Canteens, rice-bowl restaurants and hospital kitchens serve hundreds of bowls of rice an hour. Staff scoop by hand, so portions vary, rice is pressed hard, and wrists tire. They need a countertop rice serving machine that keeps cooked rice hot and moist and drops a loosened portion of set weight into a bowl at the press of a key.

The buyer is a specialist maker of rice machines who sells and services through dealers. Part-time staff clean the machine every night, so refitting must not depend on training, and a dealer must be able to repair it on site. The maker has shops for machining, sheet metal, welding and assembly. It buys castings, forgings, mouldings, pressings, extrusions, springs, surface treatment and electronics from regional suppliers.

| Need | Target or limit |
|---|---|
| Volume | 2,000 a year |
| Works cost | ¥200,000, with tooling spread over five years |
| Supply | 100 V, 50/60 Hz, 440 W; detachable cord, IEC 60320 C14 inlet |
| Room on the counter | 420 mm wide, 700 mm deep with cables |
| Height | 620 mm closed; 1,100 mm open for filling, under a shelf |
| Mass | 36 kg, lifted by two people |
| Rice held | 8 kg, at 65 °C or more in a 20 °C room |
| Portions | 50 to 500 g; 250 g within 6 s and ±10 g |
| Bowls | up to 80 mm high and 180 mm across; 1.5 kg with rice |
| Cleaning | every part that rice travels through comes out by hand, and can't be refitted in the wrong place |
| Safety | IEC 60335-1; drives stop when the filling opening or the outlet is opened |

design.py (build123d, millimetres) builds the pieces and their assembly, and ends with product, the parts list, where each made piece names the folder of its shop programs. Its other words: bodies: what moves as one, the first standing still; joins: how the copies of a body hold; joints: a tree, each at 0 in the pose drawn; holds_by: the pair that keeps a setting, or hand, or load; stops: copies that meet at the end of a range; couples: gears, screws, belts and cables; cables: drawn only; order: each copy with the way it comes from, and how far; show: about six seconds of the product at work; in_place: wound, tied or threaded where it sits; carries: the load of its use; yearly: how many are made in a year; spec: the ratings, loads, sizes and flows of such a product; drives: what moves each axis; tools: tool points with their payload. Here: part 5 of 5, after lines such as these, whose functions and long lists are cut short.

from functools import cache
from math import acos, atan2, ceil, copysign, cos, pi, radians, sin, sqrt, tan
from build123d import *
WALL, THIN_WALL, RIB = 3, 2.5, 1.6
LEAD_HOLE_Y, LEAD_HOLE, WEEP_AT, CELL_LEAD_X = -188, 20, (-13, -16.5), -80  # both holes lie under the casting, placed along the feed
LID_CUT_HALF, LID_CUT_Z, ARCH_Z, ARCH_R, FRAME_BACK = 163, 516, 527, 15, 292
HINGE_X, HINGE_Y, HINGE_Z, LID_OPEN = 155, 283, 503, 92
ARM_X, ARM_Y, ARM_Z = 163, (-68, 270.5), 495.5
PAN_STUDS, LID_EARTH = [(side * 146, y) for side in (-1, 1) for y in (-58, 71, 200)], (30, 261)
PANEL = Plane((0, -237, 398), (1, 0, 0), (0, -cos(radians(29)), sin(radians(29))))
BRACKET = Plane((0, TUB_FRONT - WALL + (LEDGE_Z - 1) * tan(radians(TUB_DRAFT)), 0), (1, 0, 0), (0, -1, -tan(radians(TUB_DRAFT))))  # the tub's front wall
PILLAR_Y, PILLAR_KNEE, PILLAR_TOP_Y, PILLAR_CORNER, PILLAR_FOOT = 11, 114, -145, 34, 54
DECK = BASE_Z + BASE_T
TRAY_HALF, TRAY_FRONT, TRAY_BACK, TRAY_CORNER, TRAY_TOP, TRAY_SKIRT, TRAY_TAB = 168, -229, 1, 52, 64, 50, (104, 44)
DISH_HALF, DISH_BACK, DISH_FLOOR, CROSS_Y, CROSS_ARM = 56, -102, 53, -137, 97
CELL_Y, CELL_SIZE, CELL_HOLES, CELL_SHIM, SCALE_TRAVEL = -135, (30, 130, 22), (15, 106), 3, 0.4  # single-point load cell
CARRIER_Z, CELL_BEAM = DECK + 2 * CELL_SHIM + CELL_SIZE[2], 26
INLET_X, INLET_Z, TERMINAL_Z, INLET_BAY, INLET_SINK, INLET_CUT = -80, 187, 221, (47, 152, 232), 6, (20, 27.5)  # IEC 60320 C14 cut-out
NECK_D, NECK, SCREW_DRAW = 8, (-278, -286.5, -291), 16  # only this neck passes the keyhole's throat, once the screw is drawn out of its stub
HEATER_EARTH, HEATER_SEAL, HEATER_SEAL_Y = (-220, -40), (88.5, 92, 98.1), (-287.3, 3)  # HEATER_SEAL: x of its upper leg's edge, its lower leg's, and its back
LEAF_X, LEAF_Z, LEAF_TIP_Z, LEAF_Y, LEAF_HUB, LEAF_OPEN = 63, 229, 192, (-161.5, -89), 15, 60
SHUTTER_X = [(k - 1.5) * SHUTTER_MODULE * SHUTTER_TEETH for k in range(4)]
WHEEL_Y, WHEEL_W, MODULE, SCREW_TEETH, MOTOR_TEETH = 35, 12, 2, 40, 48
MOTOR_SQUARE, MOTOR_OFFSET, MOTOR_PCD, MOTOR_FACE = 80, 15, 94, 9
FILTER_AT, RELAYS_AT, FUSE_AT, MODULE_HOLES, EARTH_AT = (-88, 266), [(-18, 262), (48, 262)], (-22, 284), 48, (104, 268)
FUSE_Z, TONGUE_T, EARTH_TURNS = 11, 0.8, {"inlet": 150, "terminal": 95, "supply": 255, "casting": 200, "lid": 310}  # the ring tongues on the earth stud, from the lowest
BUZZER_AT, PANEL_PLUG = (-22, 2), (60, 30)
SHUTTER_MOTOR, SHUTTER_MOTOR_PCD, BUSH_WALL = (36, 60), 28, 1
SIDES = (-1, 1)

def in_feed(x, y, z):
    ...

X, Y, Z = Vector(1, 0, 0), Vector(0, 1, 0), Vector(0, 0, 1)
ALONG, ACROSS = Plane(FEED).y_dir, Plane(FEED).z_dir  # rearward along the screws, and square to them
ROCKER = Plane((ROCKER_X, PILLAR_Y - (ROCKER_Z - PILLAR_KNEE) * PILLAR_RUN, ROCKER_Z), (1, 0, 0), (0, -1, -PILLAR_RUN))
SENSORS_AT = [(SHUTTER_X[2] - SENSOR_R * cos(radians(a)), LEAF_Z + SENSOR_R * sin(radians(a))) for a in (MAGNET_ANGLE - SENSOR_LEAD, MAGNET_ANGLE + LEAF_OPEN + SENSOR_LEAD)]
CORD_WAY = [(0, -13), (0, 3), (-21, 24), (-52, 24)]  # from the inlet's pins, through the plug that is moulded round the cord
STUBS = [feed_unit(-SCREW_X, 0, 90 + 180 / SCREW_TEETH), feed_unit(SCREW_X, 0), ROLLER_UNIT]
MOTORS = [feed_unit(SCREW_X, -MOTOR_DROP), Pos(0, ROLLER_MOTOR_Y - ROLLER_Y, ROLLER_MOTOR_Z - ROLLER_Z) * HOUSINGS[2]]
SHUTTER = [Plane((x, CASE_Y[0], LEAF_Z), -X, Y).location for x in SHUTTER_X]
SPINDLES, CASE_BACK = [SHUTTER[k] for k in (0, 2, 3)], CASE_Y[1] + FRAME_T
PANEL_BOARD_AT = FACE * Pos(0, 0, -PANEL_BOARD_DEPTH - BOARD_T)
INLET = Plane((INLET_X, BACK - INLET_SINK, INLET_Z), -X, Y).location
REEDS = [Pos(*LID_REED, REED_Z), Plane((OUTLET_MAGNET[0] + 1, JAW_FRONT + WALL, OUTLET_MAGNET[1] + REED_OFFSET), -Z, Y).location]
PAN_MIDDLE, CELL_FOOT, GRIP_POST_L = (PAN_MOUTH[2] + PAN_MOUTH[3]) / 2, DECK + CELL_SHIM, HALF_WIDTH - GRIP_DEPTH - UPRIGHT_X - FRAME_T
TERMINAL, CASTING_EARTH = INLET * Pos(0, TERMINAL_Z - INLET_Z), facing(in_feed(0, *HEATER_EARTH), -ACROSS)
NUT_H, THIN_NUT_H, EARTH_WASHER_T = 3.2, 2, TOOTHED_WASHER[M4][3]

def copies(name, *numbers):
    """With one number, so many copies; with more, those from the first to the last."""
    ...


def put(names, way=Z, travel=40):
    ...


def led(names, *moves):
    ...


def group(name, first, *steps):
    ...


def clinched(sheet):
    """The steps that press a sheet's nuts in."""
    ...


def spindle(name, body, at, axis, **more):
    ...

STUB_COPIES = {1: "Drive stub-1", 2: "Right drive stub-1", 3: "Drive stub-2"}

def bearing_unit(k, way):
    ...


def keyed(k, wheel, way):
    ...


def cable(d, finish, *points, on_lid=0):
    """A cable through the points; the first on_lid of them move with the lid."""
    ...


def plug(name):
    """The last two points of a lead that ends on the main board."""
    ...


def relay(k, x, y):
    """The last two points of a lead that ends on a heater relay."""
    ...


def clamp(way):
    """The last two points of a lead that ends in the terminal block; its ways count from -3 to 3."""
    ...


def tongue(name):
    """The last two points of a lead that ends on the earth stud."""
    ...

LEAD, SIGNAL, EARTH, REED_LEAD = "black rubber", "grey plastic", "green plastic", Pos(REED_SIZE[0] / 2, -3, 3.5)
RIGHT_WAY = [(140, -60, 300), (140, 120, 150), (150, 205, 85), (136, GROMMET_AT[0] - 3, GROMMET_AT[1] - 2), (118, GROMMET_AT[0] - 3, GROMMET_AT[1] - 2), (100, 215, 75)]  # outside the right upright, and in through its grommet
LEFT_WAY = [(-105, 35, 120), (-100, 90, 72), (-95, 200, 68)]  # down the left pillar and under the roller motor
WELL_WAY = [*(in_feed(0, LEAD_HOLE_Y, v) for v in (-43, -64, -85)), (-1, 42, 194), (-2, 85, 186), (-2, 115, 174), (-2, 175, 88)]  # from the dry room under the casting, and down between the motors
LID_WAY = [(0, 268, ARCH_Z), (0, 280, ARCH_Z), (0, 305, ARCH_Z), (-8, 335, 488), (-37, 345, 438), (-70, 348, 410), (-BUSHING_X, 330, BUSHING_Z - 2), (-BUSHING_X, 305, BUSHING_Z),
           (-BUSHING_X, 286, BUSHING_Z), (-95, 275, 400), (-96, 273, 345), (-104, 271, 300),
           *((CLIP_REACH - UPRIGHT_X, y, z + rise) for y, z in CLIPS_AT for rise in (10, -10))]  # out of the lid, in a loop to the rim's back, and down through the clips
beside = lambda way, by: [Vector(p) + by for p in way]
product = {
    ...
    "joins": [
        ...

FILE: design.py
        ["Earth stud-1", "Base plate-1", "press"], *([name, "Front case plate-1", "press"] for name in copies("Case post", 4)),
        *([f"{end} bush-{k}", f"{end} case plate-1", "press"] for end in ("Front", "Rear") for k in (1, 2, 3)),
        *([f"Bearing outer ring-{n}", f"Bearing housing-{(n + 1) // 2}", "press"] for n in range(1, 7)), *([f"Bearing inner ring-{n}", STUB_COPIES[(n + 1) // 2], "press"] for n in range(1, 7)),
        *([f"Shaft seal-{k}", f"Bearing housing-{k}", "press"] for k in (1, 2, 3)),
        ["Gear magnet-1", "Shutter gear-3", "glue"], ["Magnet cap-1", "Outlet plate-1", "weld"], ["Lid magnet-1", "Lid frame-1", "glue"],
        ["Left feed screw-1", "Feed screw core-1", "overmould"], ["Right feed screw-1", "Right screw core-1", "overmould"], ["Roller-1", "Roller core-1", "overmould"],
        ["Lid heater-1", "Inner lid-1", "glue"], ["Lid insulation-1", "Lid heater-1", "glue"], ["Key film-1", "Panel carrier-1", "glue"], ["Panel carrier-1", "Head-1", "glue"],
        *([name, "Heater casting-1", "glue"] for name in [*copies("Well heater", 2), *copies("Casting seal", 2), "Rear seal-1"]),
        ["Left band-1", "Tub-1", "stake"], ["Right band-1", "Tub-1", "stake"], ["Reed switch-2", "Lower cover-1", "glue"],
        *([f"Side insulation-{k}", host, "glue"] for k, host in enumerate(("Left panel-1", "Side insulation-1", "Right panel-1", "Side insulation-3"), 1)), ["Rear insulation-1", "Rear rail-1", "glue"],
        ["Side grip-1", "Left panel-1", "snap"], ["Side grip-2", "Right panel-1", "snap"], ["Power switch-1", "Lower cover-1", "snap"], ["Mains inlet-1", "Rear cover-1", "snap"], ["Outlet plate-1", "Lower cover-1", "snap"],
        ["Cable bushing-1", "Tub-1", "snap"], ["Blanking plug-1", "Tub-1", "snap"], ["Cable bushing-2", "Lid frame-1", "snap"], ["Grommet-1", "Right upright-1", "snap"], ["Fuse-1", "Fuse holder-1", "snap"],
        ["Lid gasket-1", "Inner lid-1", "snap"], *([name, "Left upright-1", "snap"] for name in copies("Cable clip", 2)),
        ["Drain hose-1", "Tub-1", "press"], ["Drain hose-1", "Lower cover-1", "press"], *([name, "Drain hose-1", "clamp"] for name in copies("Hose clip", 2)),
        ["Weep hose-1", "Tub-1", "press"], ["Weep clip-1", "Weep hose-1", "clamp"], ["Weep grommet-1", "Base plate-1", "snap"],
        ["Outlet seal-1", "Lower cover-1", "glue"], ["Inner lid seal-1", "Inner lid-1", "glue"],  # both are self-adhesive
        ["Cord plug-1", "Mains inlet-1", "press"],  # its contacts grip the inlet's pins, and a hand pulls it out
        ["Hinge foot-1", "Left hinge post-1", "press"], ["Hinge foot-2", "Right hinge post-1", "press"],
        *([name, "Tub-1", "rests"] for name in ("Hopper-1", "Trough-1", "Chute-1")), ["Trough-1", "Heater casting-1", "rests"], ["Roller cover-1", "Trough-1", "rests"],
        ["Tray-1", "Tray carrier-1", "rests"], ["Drain pan-1", "Lower cover-1", "rests"],
    ],
    "joints": [
        spindle("lid", "lid", (0, HINGE_Y, HINGE_Z), -X, range=[0, LID_OPEN], holds_by=["Left hinge leaf-1", "Left hinge post-1"]),  # both hinges brake it; open, it leans past centre on its stops
        spindle("right screw", "right screw", STUBS[1].position, -ALONG), spindle("left screw", "left screw", STUBS[0].position, ALONG), spindle("screw motor", "screw motor", MOTORS[0].position, ALONG),
        spindle("roller", "roller", STUBS[2].position, X), spindle("roller motor", "roller motor", MOTORS[1].position, X),
        spindle("left leaf", "left leaf", SHUTTER[0].position, Y, range=[0, LEAF_OPEN]), spindle("shutter motor", "shutter motor", SHUTTER[1].position, -Y),
        spindle("idler", "idler", SHUTTER[2].position, Y), spindle("right leaf", "right leaf", SHUTTER[3].position, -Y, range=[0, LEAF_OPEN]),
        # Nothing slides here: the load cell's two beams bend, and keep its free end level
        {"name": "scale", "type": "slide", "on": "frame", "moves": "scale", "at": [0, CELL_Y + CELL_BEAM, CELL_FOOT + CELL_SIZE[2] / 2], "axis": list(Z), "range": [-SCALE_TRAVEL, 0], "holds_by": "load"},
    ],
    "stops": [*({"joint": "lid", "at": LID_OPEN, "between": [f"{side} lid arm-1", f"{side} hinge post-1"]} for side in ("Left", "Right")),
              {"joint": "scale", "at": -SCALE_TRAVEL, "between": ["Load cell end-1", "Overload screw-1"]}],
    "couples": [
        {"follows": "left screw", "drive": "right screw", "ratio": 1, "between": ["Screw gear-1", "Screw gear-2"]},
        {"follows": "screw motor", "drive": "right screw", "ratio": SCREW_TEETH / MOTOR_TEETH, "between": ["Motor gear-1", "Screw gear-2"]},
        {"follows": "roller motor", "drive": "roller", "between": ["Pulley-2", "Pulley-1"], "belt": "Belt-1"},
        {"follows": "shutter motor", "drive": "left leaf", "ratio": 1, "between": ["Shutter gear-2", "Shutter gear-1"]},
        {"follows": "idler", "drive": "shutter motor", "ratio": 1, "between": ["Shutter gear-3", "Shutter gear-2"]},
        {"follows": "right leaf", "drive": "idler", "ratio": 1, "between": ["Shutter gear-4", "Shutter gear-3"]},
    ],
    "drives": [
        {"joint": "right screw", "by": ["Screw motor-1", "Screw motor shaft-1"], "rated": 6.5, "peak": 8, "speed": 180},
        {"joint": "roller", "by": ["Roller motor-1", "Roller motor shaft-1"], "rated": 0.6, "peak": 0.9, "speed": 1800},
        {"joint": "left leaf", "by": ["Shutter motor-1", "Shutter motor shaft-1"], "rated": 1, "peak": 1.3, "speed": 210},
    ],
    "tools": [{"on": "Tray-1", "at": [0, CROSS_Y, TRAY_TOP], "payload_kg": 1.5}],
    "carries": [{"on": ["Tray-1"], "newtons": 15}, {"on": ["Trough-1"], "newtons": 90}, {"on": ["Hopper-1"], "newtons": 90}],
    # Rails:  100 V, 4.4 A: cord, inlet, fuse in the live core (black; neutral is white), two-pole switch, terminal block; from there both solid-state relays, and the supply through its filter.
    #         The block's ways: live, neutral, well heaters (from relay 1, 2.7 A), lid heater (from relay 2, 0.6 A), one left empty, and the two of the lid's thermistor.
    #         The earth stud has a lead each to inlet, outer terminal, supply, casting and inner lid.
    #         24 V, 4.5 A: supply to the main board. K1 passes it to the motor drivers only while both reed switches are closed, so lid and outlet plate cut the drives.
    #         U2 reads the reed switches too, stops the drivers itself, closes K1 only on a precharged rail, and refuses to run again if that rail stayed up while they were open.
    #         U2 opens relay 2, the lid heater's, before it starts a motor, and leaves it open until all motors stand.
    #         5 V, 0.4 A: the main board's converter, for processor, sensors, relay inputs and panel board.
    # Drives: screw motor U3 (2.2 A peak), roller motor U4 (1.9 A), shutter motor U5 (0.5 A, while the screws stand), each on its own plug; a driver brakes by shorting its motor.
    #         From its 'shut' sensor the shutter runs on at the current limit, until the leaves meet.
    # Inputs: speed pulses, two Hall sensors, two thermistors and the panel's keys go to U2, the load cell to U6.
    # Mains leads of 4 and 5 mm behind the switch, and those of the heaters, are pairs; push-on terminals, and the single ring tongue at each earth lead's far end, are left off
    "cables": [
        cable(7, LEAD, *((INLET * Pos(0, *at)).position for at in CORD_WAY), (INLET_X, 320, 90), (-50, 335, 12), (90, 345, 4), (270, 300, 4), (345, 238, 4), (375, 210, 4), (405, 220, 15), (425, 243, 50), (450, 260, 82), (465, 245, 45),
              (485, 245, 14), (477, 185, 4), (495, 155, 4), (538, 190, 4), (540, 245, 4), (500, 270, 4), (500, 315, 4), (565, 326, 4), (680, 394, 4)),
        cable(6.5, "#4d5868 rubber", (0, 172, 523), (0, 245, ARCH_Z), *LID_WAY, (-100, 266, 150), (-75, 268, 138), *clamp(0.5), on_lid=5),
        cable(3, SIGNAL, *reversed(clamp(2.5)), (-30, 256, 100), (0, 236, 76), *plug("lid thermistor")),  # the pair that goes on from the lid's cable
        cable(2.5, EARTH, (LID_EARTH[0] - 3, LID_EARTH[1], ARM_Z + 3.5), (10, 255, 515), *LID_WAY, (-100, 266, 150), (-40, 272, 105), (60, 250, 70), (112, 246, 48), *tongue("lid"), on_lid=5),  # its earth core
        cable(2.5, EARTH, in_feed(0, HEATER_EARTH[0] + 4, HEATER_EARTH[1] - 2), in_feed(0, LEAD_HOLE_Y - 12, -37), *beside(WELL_WAY, (0, -3.3, 0.9)), (50, 236, 64), (80, 255, 45), *tongue("casting")),
        cable(2.5, EARTH, (INLET * Pos(-4, 0, -16)).position, (INLET_X + 10, 270, 168), (20, 283, 70), (78, 283, 40), *tongue("inlet")),
        cable(2.5, EARTH, (TERMINAL * Pos(-3, 0, -WALL - THIN_NUT_H)).position, (INLET_X + 30, 286, 205), (40, 284, 90), (98, 289, 48), *tongue("terminal")),
        cable(3, "white rubber", (INLET * Pos(4, -7, -16)).position, (INLET_X - 4, 255, 150), (-92, 235, 90), *beside(reversed(LEFT_WAY), 8 * Z), (-124, -10, 186), (ROCKER.location * Pos(3, 0, -20)).position),
        cable(5, LEAD, (INLET * Pos(4, 7, -16)).position, (INLET_X - 2, 258, 180), (-55, 281, 110), (FUSE_AT[0] + 10, FUSE_AT[1], 65), (FUSE_AT[0] + 10, FUSE_AT[1], DECK + FUSE_Z + 1)),
        cable(5, LEAD, (FUSE_AT[0] - 10, FUSE_AT[1], DECK + FUSE_Z + 1), (FUSE_AT[0] - 16, FUSE_AT[1], 58), (-70, 272, 72), (-92, 240, 70), *reversed(LEFT_WAY), (-128, -15, 180), (ROCKER.location * Pos(0, -5, -20)).position),
        cable(5, LEAD, (ROCKER.location * Pos(0, 5, -20)).position, (-120, -15, 192), *beside(LEFT_WAY, 9 * X), (-100, 236, 84), (-102, 256, 112), *clamp(-2.8)),
        cable(4, LEAD, *reversed(clamp(-2.2)), (-84, 262, 100), (FILTER_AT[0] + 10, FILTER_AT[1], 60), (FILTER_AT[0] + 10, FILTER_AT[1], DECK + 24)),
        *(cable(4, LEAD, *reversed(clamp(way)), (x - 40, 262, 95), *relay(k, -13, 0)) for k, (way, (x, _)) in enumerate(zip((-1.2, -0.2), RELAYS_AT))),
        cable(4, LEAD, (FILTER_AT[0] - 4, FILTER_AT[1] - 6, DECK + 24), (FILTER_AT[0] - 3, FILTER_AT[1] - 10, 58), (-86, 239, 56), (-85, 236, DECK + 16)),
        cable(2.5, EARTH, *reversed(tongue("supply")), (88, 240, 44), (0, 240, 52), (-56, 241, 52), (-62, 238, DECK + 16)),
        cable(4, "red plastic", (-50, 236, DECK + 16), (-45, 232, 60), *plug("supply")),

        *(cable(2.5, SIGNAL, (x + 10, y - 8, DECK + 22), (x + 10, y - 14, 58), *plug(name)) for (x, y), name in zip(RELAYS_AT, ("well relay", "lid relay"))),
        *(cable(3.5, "white rubber", in_feed(side * 9, -195, -40.5), *beside(WELL_WAY, 2.2 * side * X), (2 * side - 45, 215, 82), (2 * side - 76, 250, 106), *clamp(side * 0.3 - 1.5)) for side in SIDES),
        cable(2.5, SIGNAL, in_feed(-9, -175, -40.5), *beside(WELL_WAY, (0, 3.4, 1)), *plug("well thermistor")),
        cable(4, LEAD, (MOTORS[0] * Pos(33, MOTOR_OFFSET, -95)).position, (92, 128, 172), (113, 140, 160), (110, 165, 110), *plug("screw motor")),
        cable(3, SIGNAL, (MOTORS[0] * Pos(-33, MOTOR_OFFSET, -100)).position, (-6, 125, 160), (10, 150, 95), *plug("pulses")),
        cable(4, LEAD, (MOTORS[1] * Pos(0, MOTOR_OFFSET + 10, -96)).position, (-8, 135, 112), (40, 160, 75), *plug("roller motor")),
        cable(3, LEAD, (SHUTTER_X[1], CASE_BACK + SHUTTER_MOTOR[1], LEAF_Z), (-21, 30, 222), (-20, 80, 186), (-1, 94, 140), (4, 102, 95), (30, 140, 65), *plug("shutter motor")),
        *(cable(2.5, SIGNAL, (x, CASE_BACK + 14, z), (x, -10, z - 6), (x + 4, 35, 208), (x - 14, 82, 186), (x - 14, 94, 125), (x, 108, 70), *plug(name)) for (x, z), name in zip(SENSORS_AT, ("shut sensor", "open sensor"))),
        cable(3.5, SIGNAL, (-CELL_SIZE[0] / 2, CELL_Y - 35, CELL_FOOT + 6), (-45, CELL_Y - 25, DECK + 4), (CELL_LEAD_X, -60, DECK + 3), (CELL_LEAD_X, PILLAR_Y, DECK + 3), (CELL_LEAD_X, 60, DECK + 5), (-55, 100, 45), *plug("load cell")),
        cable(5, SIGNAL, (PANEL_BOARD_AT * Pos(*PANEL_PLUG, 0)).position, (PANEL_BOARD_AT * Pos(*PANEL_PLUG, -22)).position, (114, -170, 385), (138, -145, 360), *RIGHT_WAY, *plug("panel")),
        cable(3.5, SIGNAL, (REEDS[0] * REED_LEAD).position, (68, -189, 470), (88, -184, 460), (102, -178, 414), (113, -168, 393), (138, -143, 367), *beside(RIGHT_WAY, 6 * Z), *plug("lid reed")),
        cable(3.5, SIGNAL, (REEDS[1] * REED_LEAD).position, (117, -148, 230), (116, -125, 240), (113, -70, 258), (112, 0, 230), (112, 130, 150), (115, 162, 135), (112, 162, 75), *plug("outlet reed")),
    ],
    "order": [
        {"put": ["Base plate-1"]}, *clinched("Base plate-1"), put("Earth stud-1", -Z, 25), put("Weep grommet-1", Z, 10),
        group("main board", "Main board-1", put(copies("Standoff", 4), -Z, 10), put(copies("Board screw", 4), Z, 12)), group("stay", "Cover stay-1", *clinched("Cover stay-1")),
        put(["Power supply-1", "Mains filter-1", "Fuse holder-1", "Earth washer-1", *copies("Heater relay", 2)]), put("@main board"), put("@stay"),
        put(copies("Supply screw", 2) + copies("Stay screw", 2) + copies("Board screw", 5, 8), -Z, 12), put([*copies("Module screw", 8), "Fuse-1"], Z, 12),
        group("left side", "Left upright-1", *clinched("Left upright-1"), put(copies("Housing stud", 7, 9), X, 20), put(copies("Grip post", 2), -X, 10), put(copies("Grip post screw", 2) + copies("Cable clip", 2), X, 12),
              put(["Roller motor-1", "Roller motor shaft-1"], X, 60), put(copies("Motor washer", 5, 8), -X, 10), put(copies("Motor screw", 5, 8), -X, 20)),
        group("right side", "Right upright-1", *clinched("Right upright-1"), put([*copies("Grip post", 3, 4), "Grommet-1"], X, 12), put(copies("Grip post screw", 3, 4), -X, 12)),
        put("@left side", Z, 100), put("@right side", Z, 100), put(copies("Upright screw", 6), -Z, 12),
        group("shutter back", "Rear case plate-1", put(copies("Rear bush", 3), Y, 10), put(["Shutter motor-1", "Shutter motor shaft-1"], Y), put(copies("Shutter motor washer", 2), -Y, 10),
              put(copies("Shutter motor screw", 2), -Y, 15), put("Shutter gear-2", -Y, 30), put(copies("Shutter sensor", 2), Y, 15)),
        group("idler gear", "Shutter gear-3", put("Gear magnet-1", Y, 10)),
        group("shutter case", "Front case plate-1", *clinched("Front case plate-1"), put(copies("Case post", 4), -Y, 30), put(copies("Front bush", 3), -Y, 10), put(["Left leaf shaft-1", "Leaf shaft-1", "Idler shaft-1"], -Y),
              put(["Shutter gear-1", "Shutter gear-4"], Y), put("@idler gear", Y), put("@shutter back", Y), put(copies("Case post screw", 4), Y, 12), put(copies("Shaft clip", 3), -Z, 15)),
        put("@shutter case", Z, 250), put(copies("Case screw", 1, 2), -X, 12), put(copies("Case screw", 3, 4), X, 12),
        group("screw drive", "Gear plate-1", *clinched("Gear plate-1"), put(copies("Housing stud", 6) + copies("Plate stud", 5), -ALONG, 20), put(["Screw motor-1", "Screw motor shaft-1"], -ALONG, 60),
              put(copies("Motor washer", 4), ALONG, 10), put(copies("Motor screw", 4), ALONG, 20), put("Terminal block-1", ALONG, 20), put(copies("Plate nut", 4, 5), ALONG, 15)),
        put("@screw drive", Z, 330), put(copies("Gear plate screw", 1, 3), -X, 12), put(copies("Gear plate screw", 4, 6), X, 12),
        group("rail", "Rear rail-1", *clinched("Rear rail-1"), put("Rear insulation-1", -Y)), put("@rail", Y), put(copies("Rail screw", 4), Y, 12),
        group("heated well", "Heater casting-1", put(copies("Well heater", 2), -ACROSS), put(copies("Mat clamp", 2), -ACROSS), put(copies("Mat clamp washer", 12), -ACROSS, 10),
              put(copies("Mat clamp screw", 12), -ACROSS, 15), put("Casting seal-1", -X, 15), put("Casting seal-2", X, 15), put("Rear seal-1", ALONG, 10),
              put("Earth washer-2", -ACROSS, 10), put("Casting earth screw-1", -ACROSS, 15)),
        group("drain", "Drain hose-1", put("Hose clip-1", Z, 12), put("Hose clip-2", -Y, 15)), group("weep", "Weep hose-1", put("Weep clip-1", Z, 15)),
        group("tub", "Tub-1", put("Floor gasket-1", Z, 300), put("@heated well", Z, 300), put("Backing plate-1", -Z, 30), put(copies("Casting screw", 10), -ACROSS, 20),
              put("@drain", -Z, 20), put("@weep", -Z, 20), put("Reed switch-1", -Z, 20), put(copies("Reed screw", 2), -Z, 15), put(["Left band-1", "Right band-1"], Z, 10), put(["Cable bushing-1", "Blanking plug-1"], Y, 15)),
        # The screws' two spigots find the loose tub's place; only then is it screwed tight, and the roller's housing follows it
        put("@tub", Z, 300), *bearing_unit(1, ALONG), *bearing_unit(2, ALONG), put(copies("Sealing washer", 2), -ALONG, 10), put(copies("Tub screw", 2), -ALONG, 12), *bearing_unit(3, -X),
        *keyed(1, "Screw gear-1", ALONG), *keyed(2, "Screw gear-2", ALONG), *keyed(4, "Motor gear-1", ALONG), *keyed(3, "Pulley-1", -X), *keyed(5, "Pulley-2", -X),
        {"put": ["Belt-1"], "in_place": "wound"},  # an endless belt: it goes on with the second pulley, and the motor is slid back to tension it
        put("Gear guard-1", ALONG, 45), put(copies("Plate nut", 3), ALONG, 15),
        led("Guide block-1", 20 * X, 200 * Z), put("Roller seat-1", Z, 200), put(copies("Guide screw", 1, 4), X, 30), put(copies("Guide screw", 5, 8), -X, 30),
        group("lower cover", "Lower cover-1", put("Reed switch-2", Y, 30), put("Outlet seal-1", Z, 40), put("Power switch-1", ROCKER.z_dir, 30)),
        led("@lower cover", -150 * Y, 2.5 * Z, -155 * Y, 30 * Z, -120 * Y), put(copies("Lower cover screw", 4), -Y, 12),
        put(copies("Foot", 4), -Z, 15), put(copies("Foot nut", 4), Z, 12),
        put("Cell shim-1", Z, 40), put(["Load cell-1", "Load cell end-1"]), put(["Cell screw-1", "Cell screw-2", "Overload screw-1"], -Z, 20), put("Lock nut-1", -Z, 10),
        put("Left surround-1", -X, 150), put("Right surround-1", X, 150), put(copies("Surround screw", 8), -Z, 20),
        put("Cell shim-2", Z, 10), put("Tray carrier-1", Z, 20), put(["Cell screw-3", "Cell screw-4"], Z, 20),
        group("head bracket", "Head bracket-1", *clinched("Head bracket-1")),
        group("head", "Head-1", put("Panel carrier-1", -Y, 30), put("Key film-1", -Y, 10), put("Panel board-1", -PANEL.z_dir, 20), put(copies("Panel screw", 6), -PANEL.z_dir, 15),
              put("@head bracket", Y, 100), put(copies("Head screw", 4), Y, 20)),
        put("@head", -Y, 200), put(copies("Bracket screw", 4), -BRACKET.z_dir, 12),
        put("Chute-1", Z, 320), led("Trough-1", 18 * ACROSS, 300 * Z),
        # The plastic of screws and roller is moulded round the metal, not pushed on
        group("left feed screw", "Feed screw core-1", put("Left feed screw-1", -ALONG, 320)), led("@left feed screw", -SCREW_DRAW * ALONG, 70 * ACROSS, 240 * Z),
        group("right feed screw", "Right screw core-1", put("Right feed screw-1", -ALONG, 320)), led("@right feed screw", -SCREW_DRAW * ALONG, 70 * ACROSS, 240 * Z),
        group("roller", "Roller core-1", put("Roller-1", X, 200)), put("@roller", Z, 200),
        put("Roller cover-1", ACROSS, 60), put("Hopper-1", Z, 220), put(copies("Hinge foot", 2), Z, 10),
        group("inner lid", "Inner lid-1", put(copies("Lid stud", 11), -Z, 20), put("Lid heater-1", Z, 10), put("Inner lid seal-1", Z, 35)),
        group("left hinge", "Left lid arm-1", put(["Left hinge post-1", "Left hinge leaf-1"], X, 60), put(copies("Hinge screw", 2), Z, 15)),
        group("right hinge", "Right lid arm-1", put(["Right hinge post-1", "Right hinge leaf-1"], -X, 60), put(copies("Hinge screw", 3, 4), Z, 15)),
        group("lid", "Lid frame-1", put("@inner lid", -Z), put("@left hinge", Z, 130), put("@right hinge", Z, 130), put(copies("Lid washer", 5), Z, 15),
              put([*copies("Stud nut", 10), "Lid earth nut-1"], Z, 15), put("Lid earth washer-1", Z, 15),
              put("Lid earth nut-2", Z, 15), put("Lid insulation-1", Z, 20), put("Lid magnet-1", Z, 10), put("Lid shell-1", Z, 80), put(copies("Lid screw", 4), -Z, 60),
              put("Lid gasket-1", -Z, 15), put("Cable bushing-2", Y, 15)),
        put("@lid", Z, 110), put(copies("Post screw", 1, 2), -X, 12), put(copies("Post screw", 3, 4), X, 12),
        group("left panel", "Left panel-1", put("Side grip-1", -X, 25), *(put(name, X) for name in copies("Side insulation", 2))), led("@left panel", (0, 6.5, -7), -40 * X),
        group("right panel", "Right panel-1", put("Side grip-2", X, 25), *(put(name, -X) for name in copies("Side insulation", 3, 4))), led("@right panel", (0, 6.5, -7), 40 * X), put(copies("Side screw", 6), -Z, 10),
        group("rear cover", "Rear cover-1", put(["Mains inlet-1", "Earth terminal-1"], Y, 25), put("Terminal nut-1", -Y, 12), put("Earth washer-3", -Y, 12), put("Terminal nut-2", -Y, 12)),
        *(put(name, Z, 20) for name in ("Ring tongue-1", "Earth nut-1", *copies("Ring tongue", 2, 5), "Earth washer-4", "Earth nut-2")),
        put("@rear cover", Y, 60), put(copies("Rear cover screw", 4), Y, 20), put("Cord plug-1", Y, 20),
        put(["Left leaf-1", "Right leaf-1"], -Y, 100), group("outlet plate", "Outlet plate-1", put("Outlet magnet-1", Y, 10), put("Magnet cap-1", Y, 10)), put("@outlet plate", -Y, 60),
        put("Drain pan-1", -Y, 95), led("Tray-1", 6 * Z, -250 * Y),
    ],
    "show": [
        {"move": {"lid": LID_OPEN}, "seconds": 1.5}, {"move": {"lid": 0}, "seconds": 1.3},
        {"move": {"left leaf": LEAF_OPEN}, "seconds": 0.4}, {"move": {"right screw": 450, "roller": 3600, "scale": -SCALE_TRAVEL / 2}, "seconds": 2.5, "steady": True}, {"move": {"left leaf": 0}, "seconds": 0.4},
    ],
    "spec": {"size": [370, 595, 555], "grams": 31000, "volts": 100, "watts": 440, "hot": {"Well heater-1": 85, "Well heater-2": 85, "Lid heater-1": 85}},
}
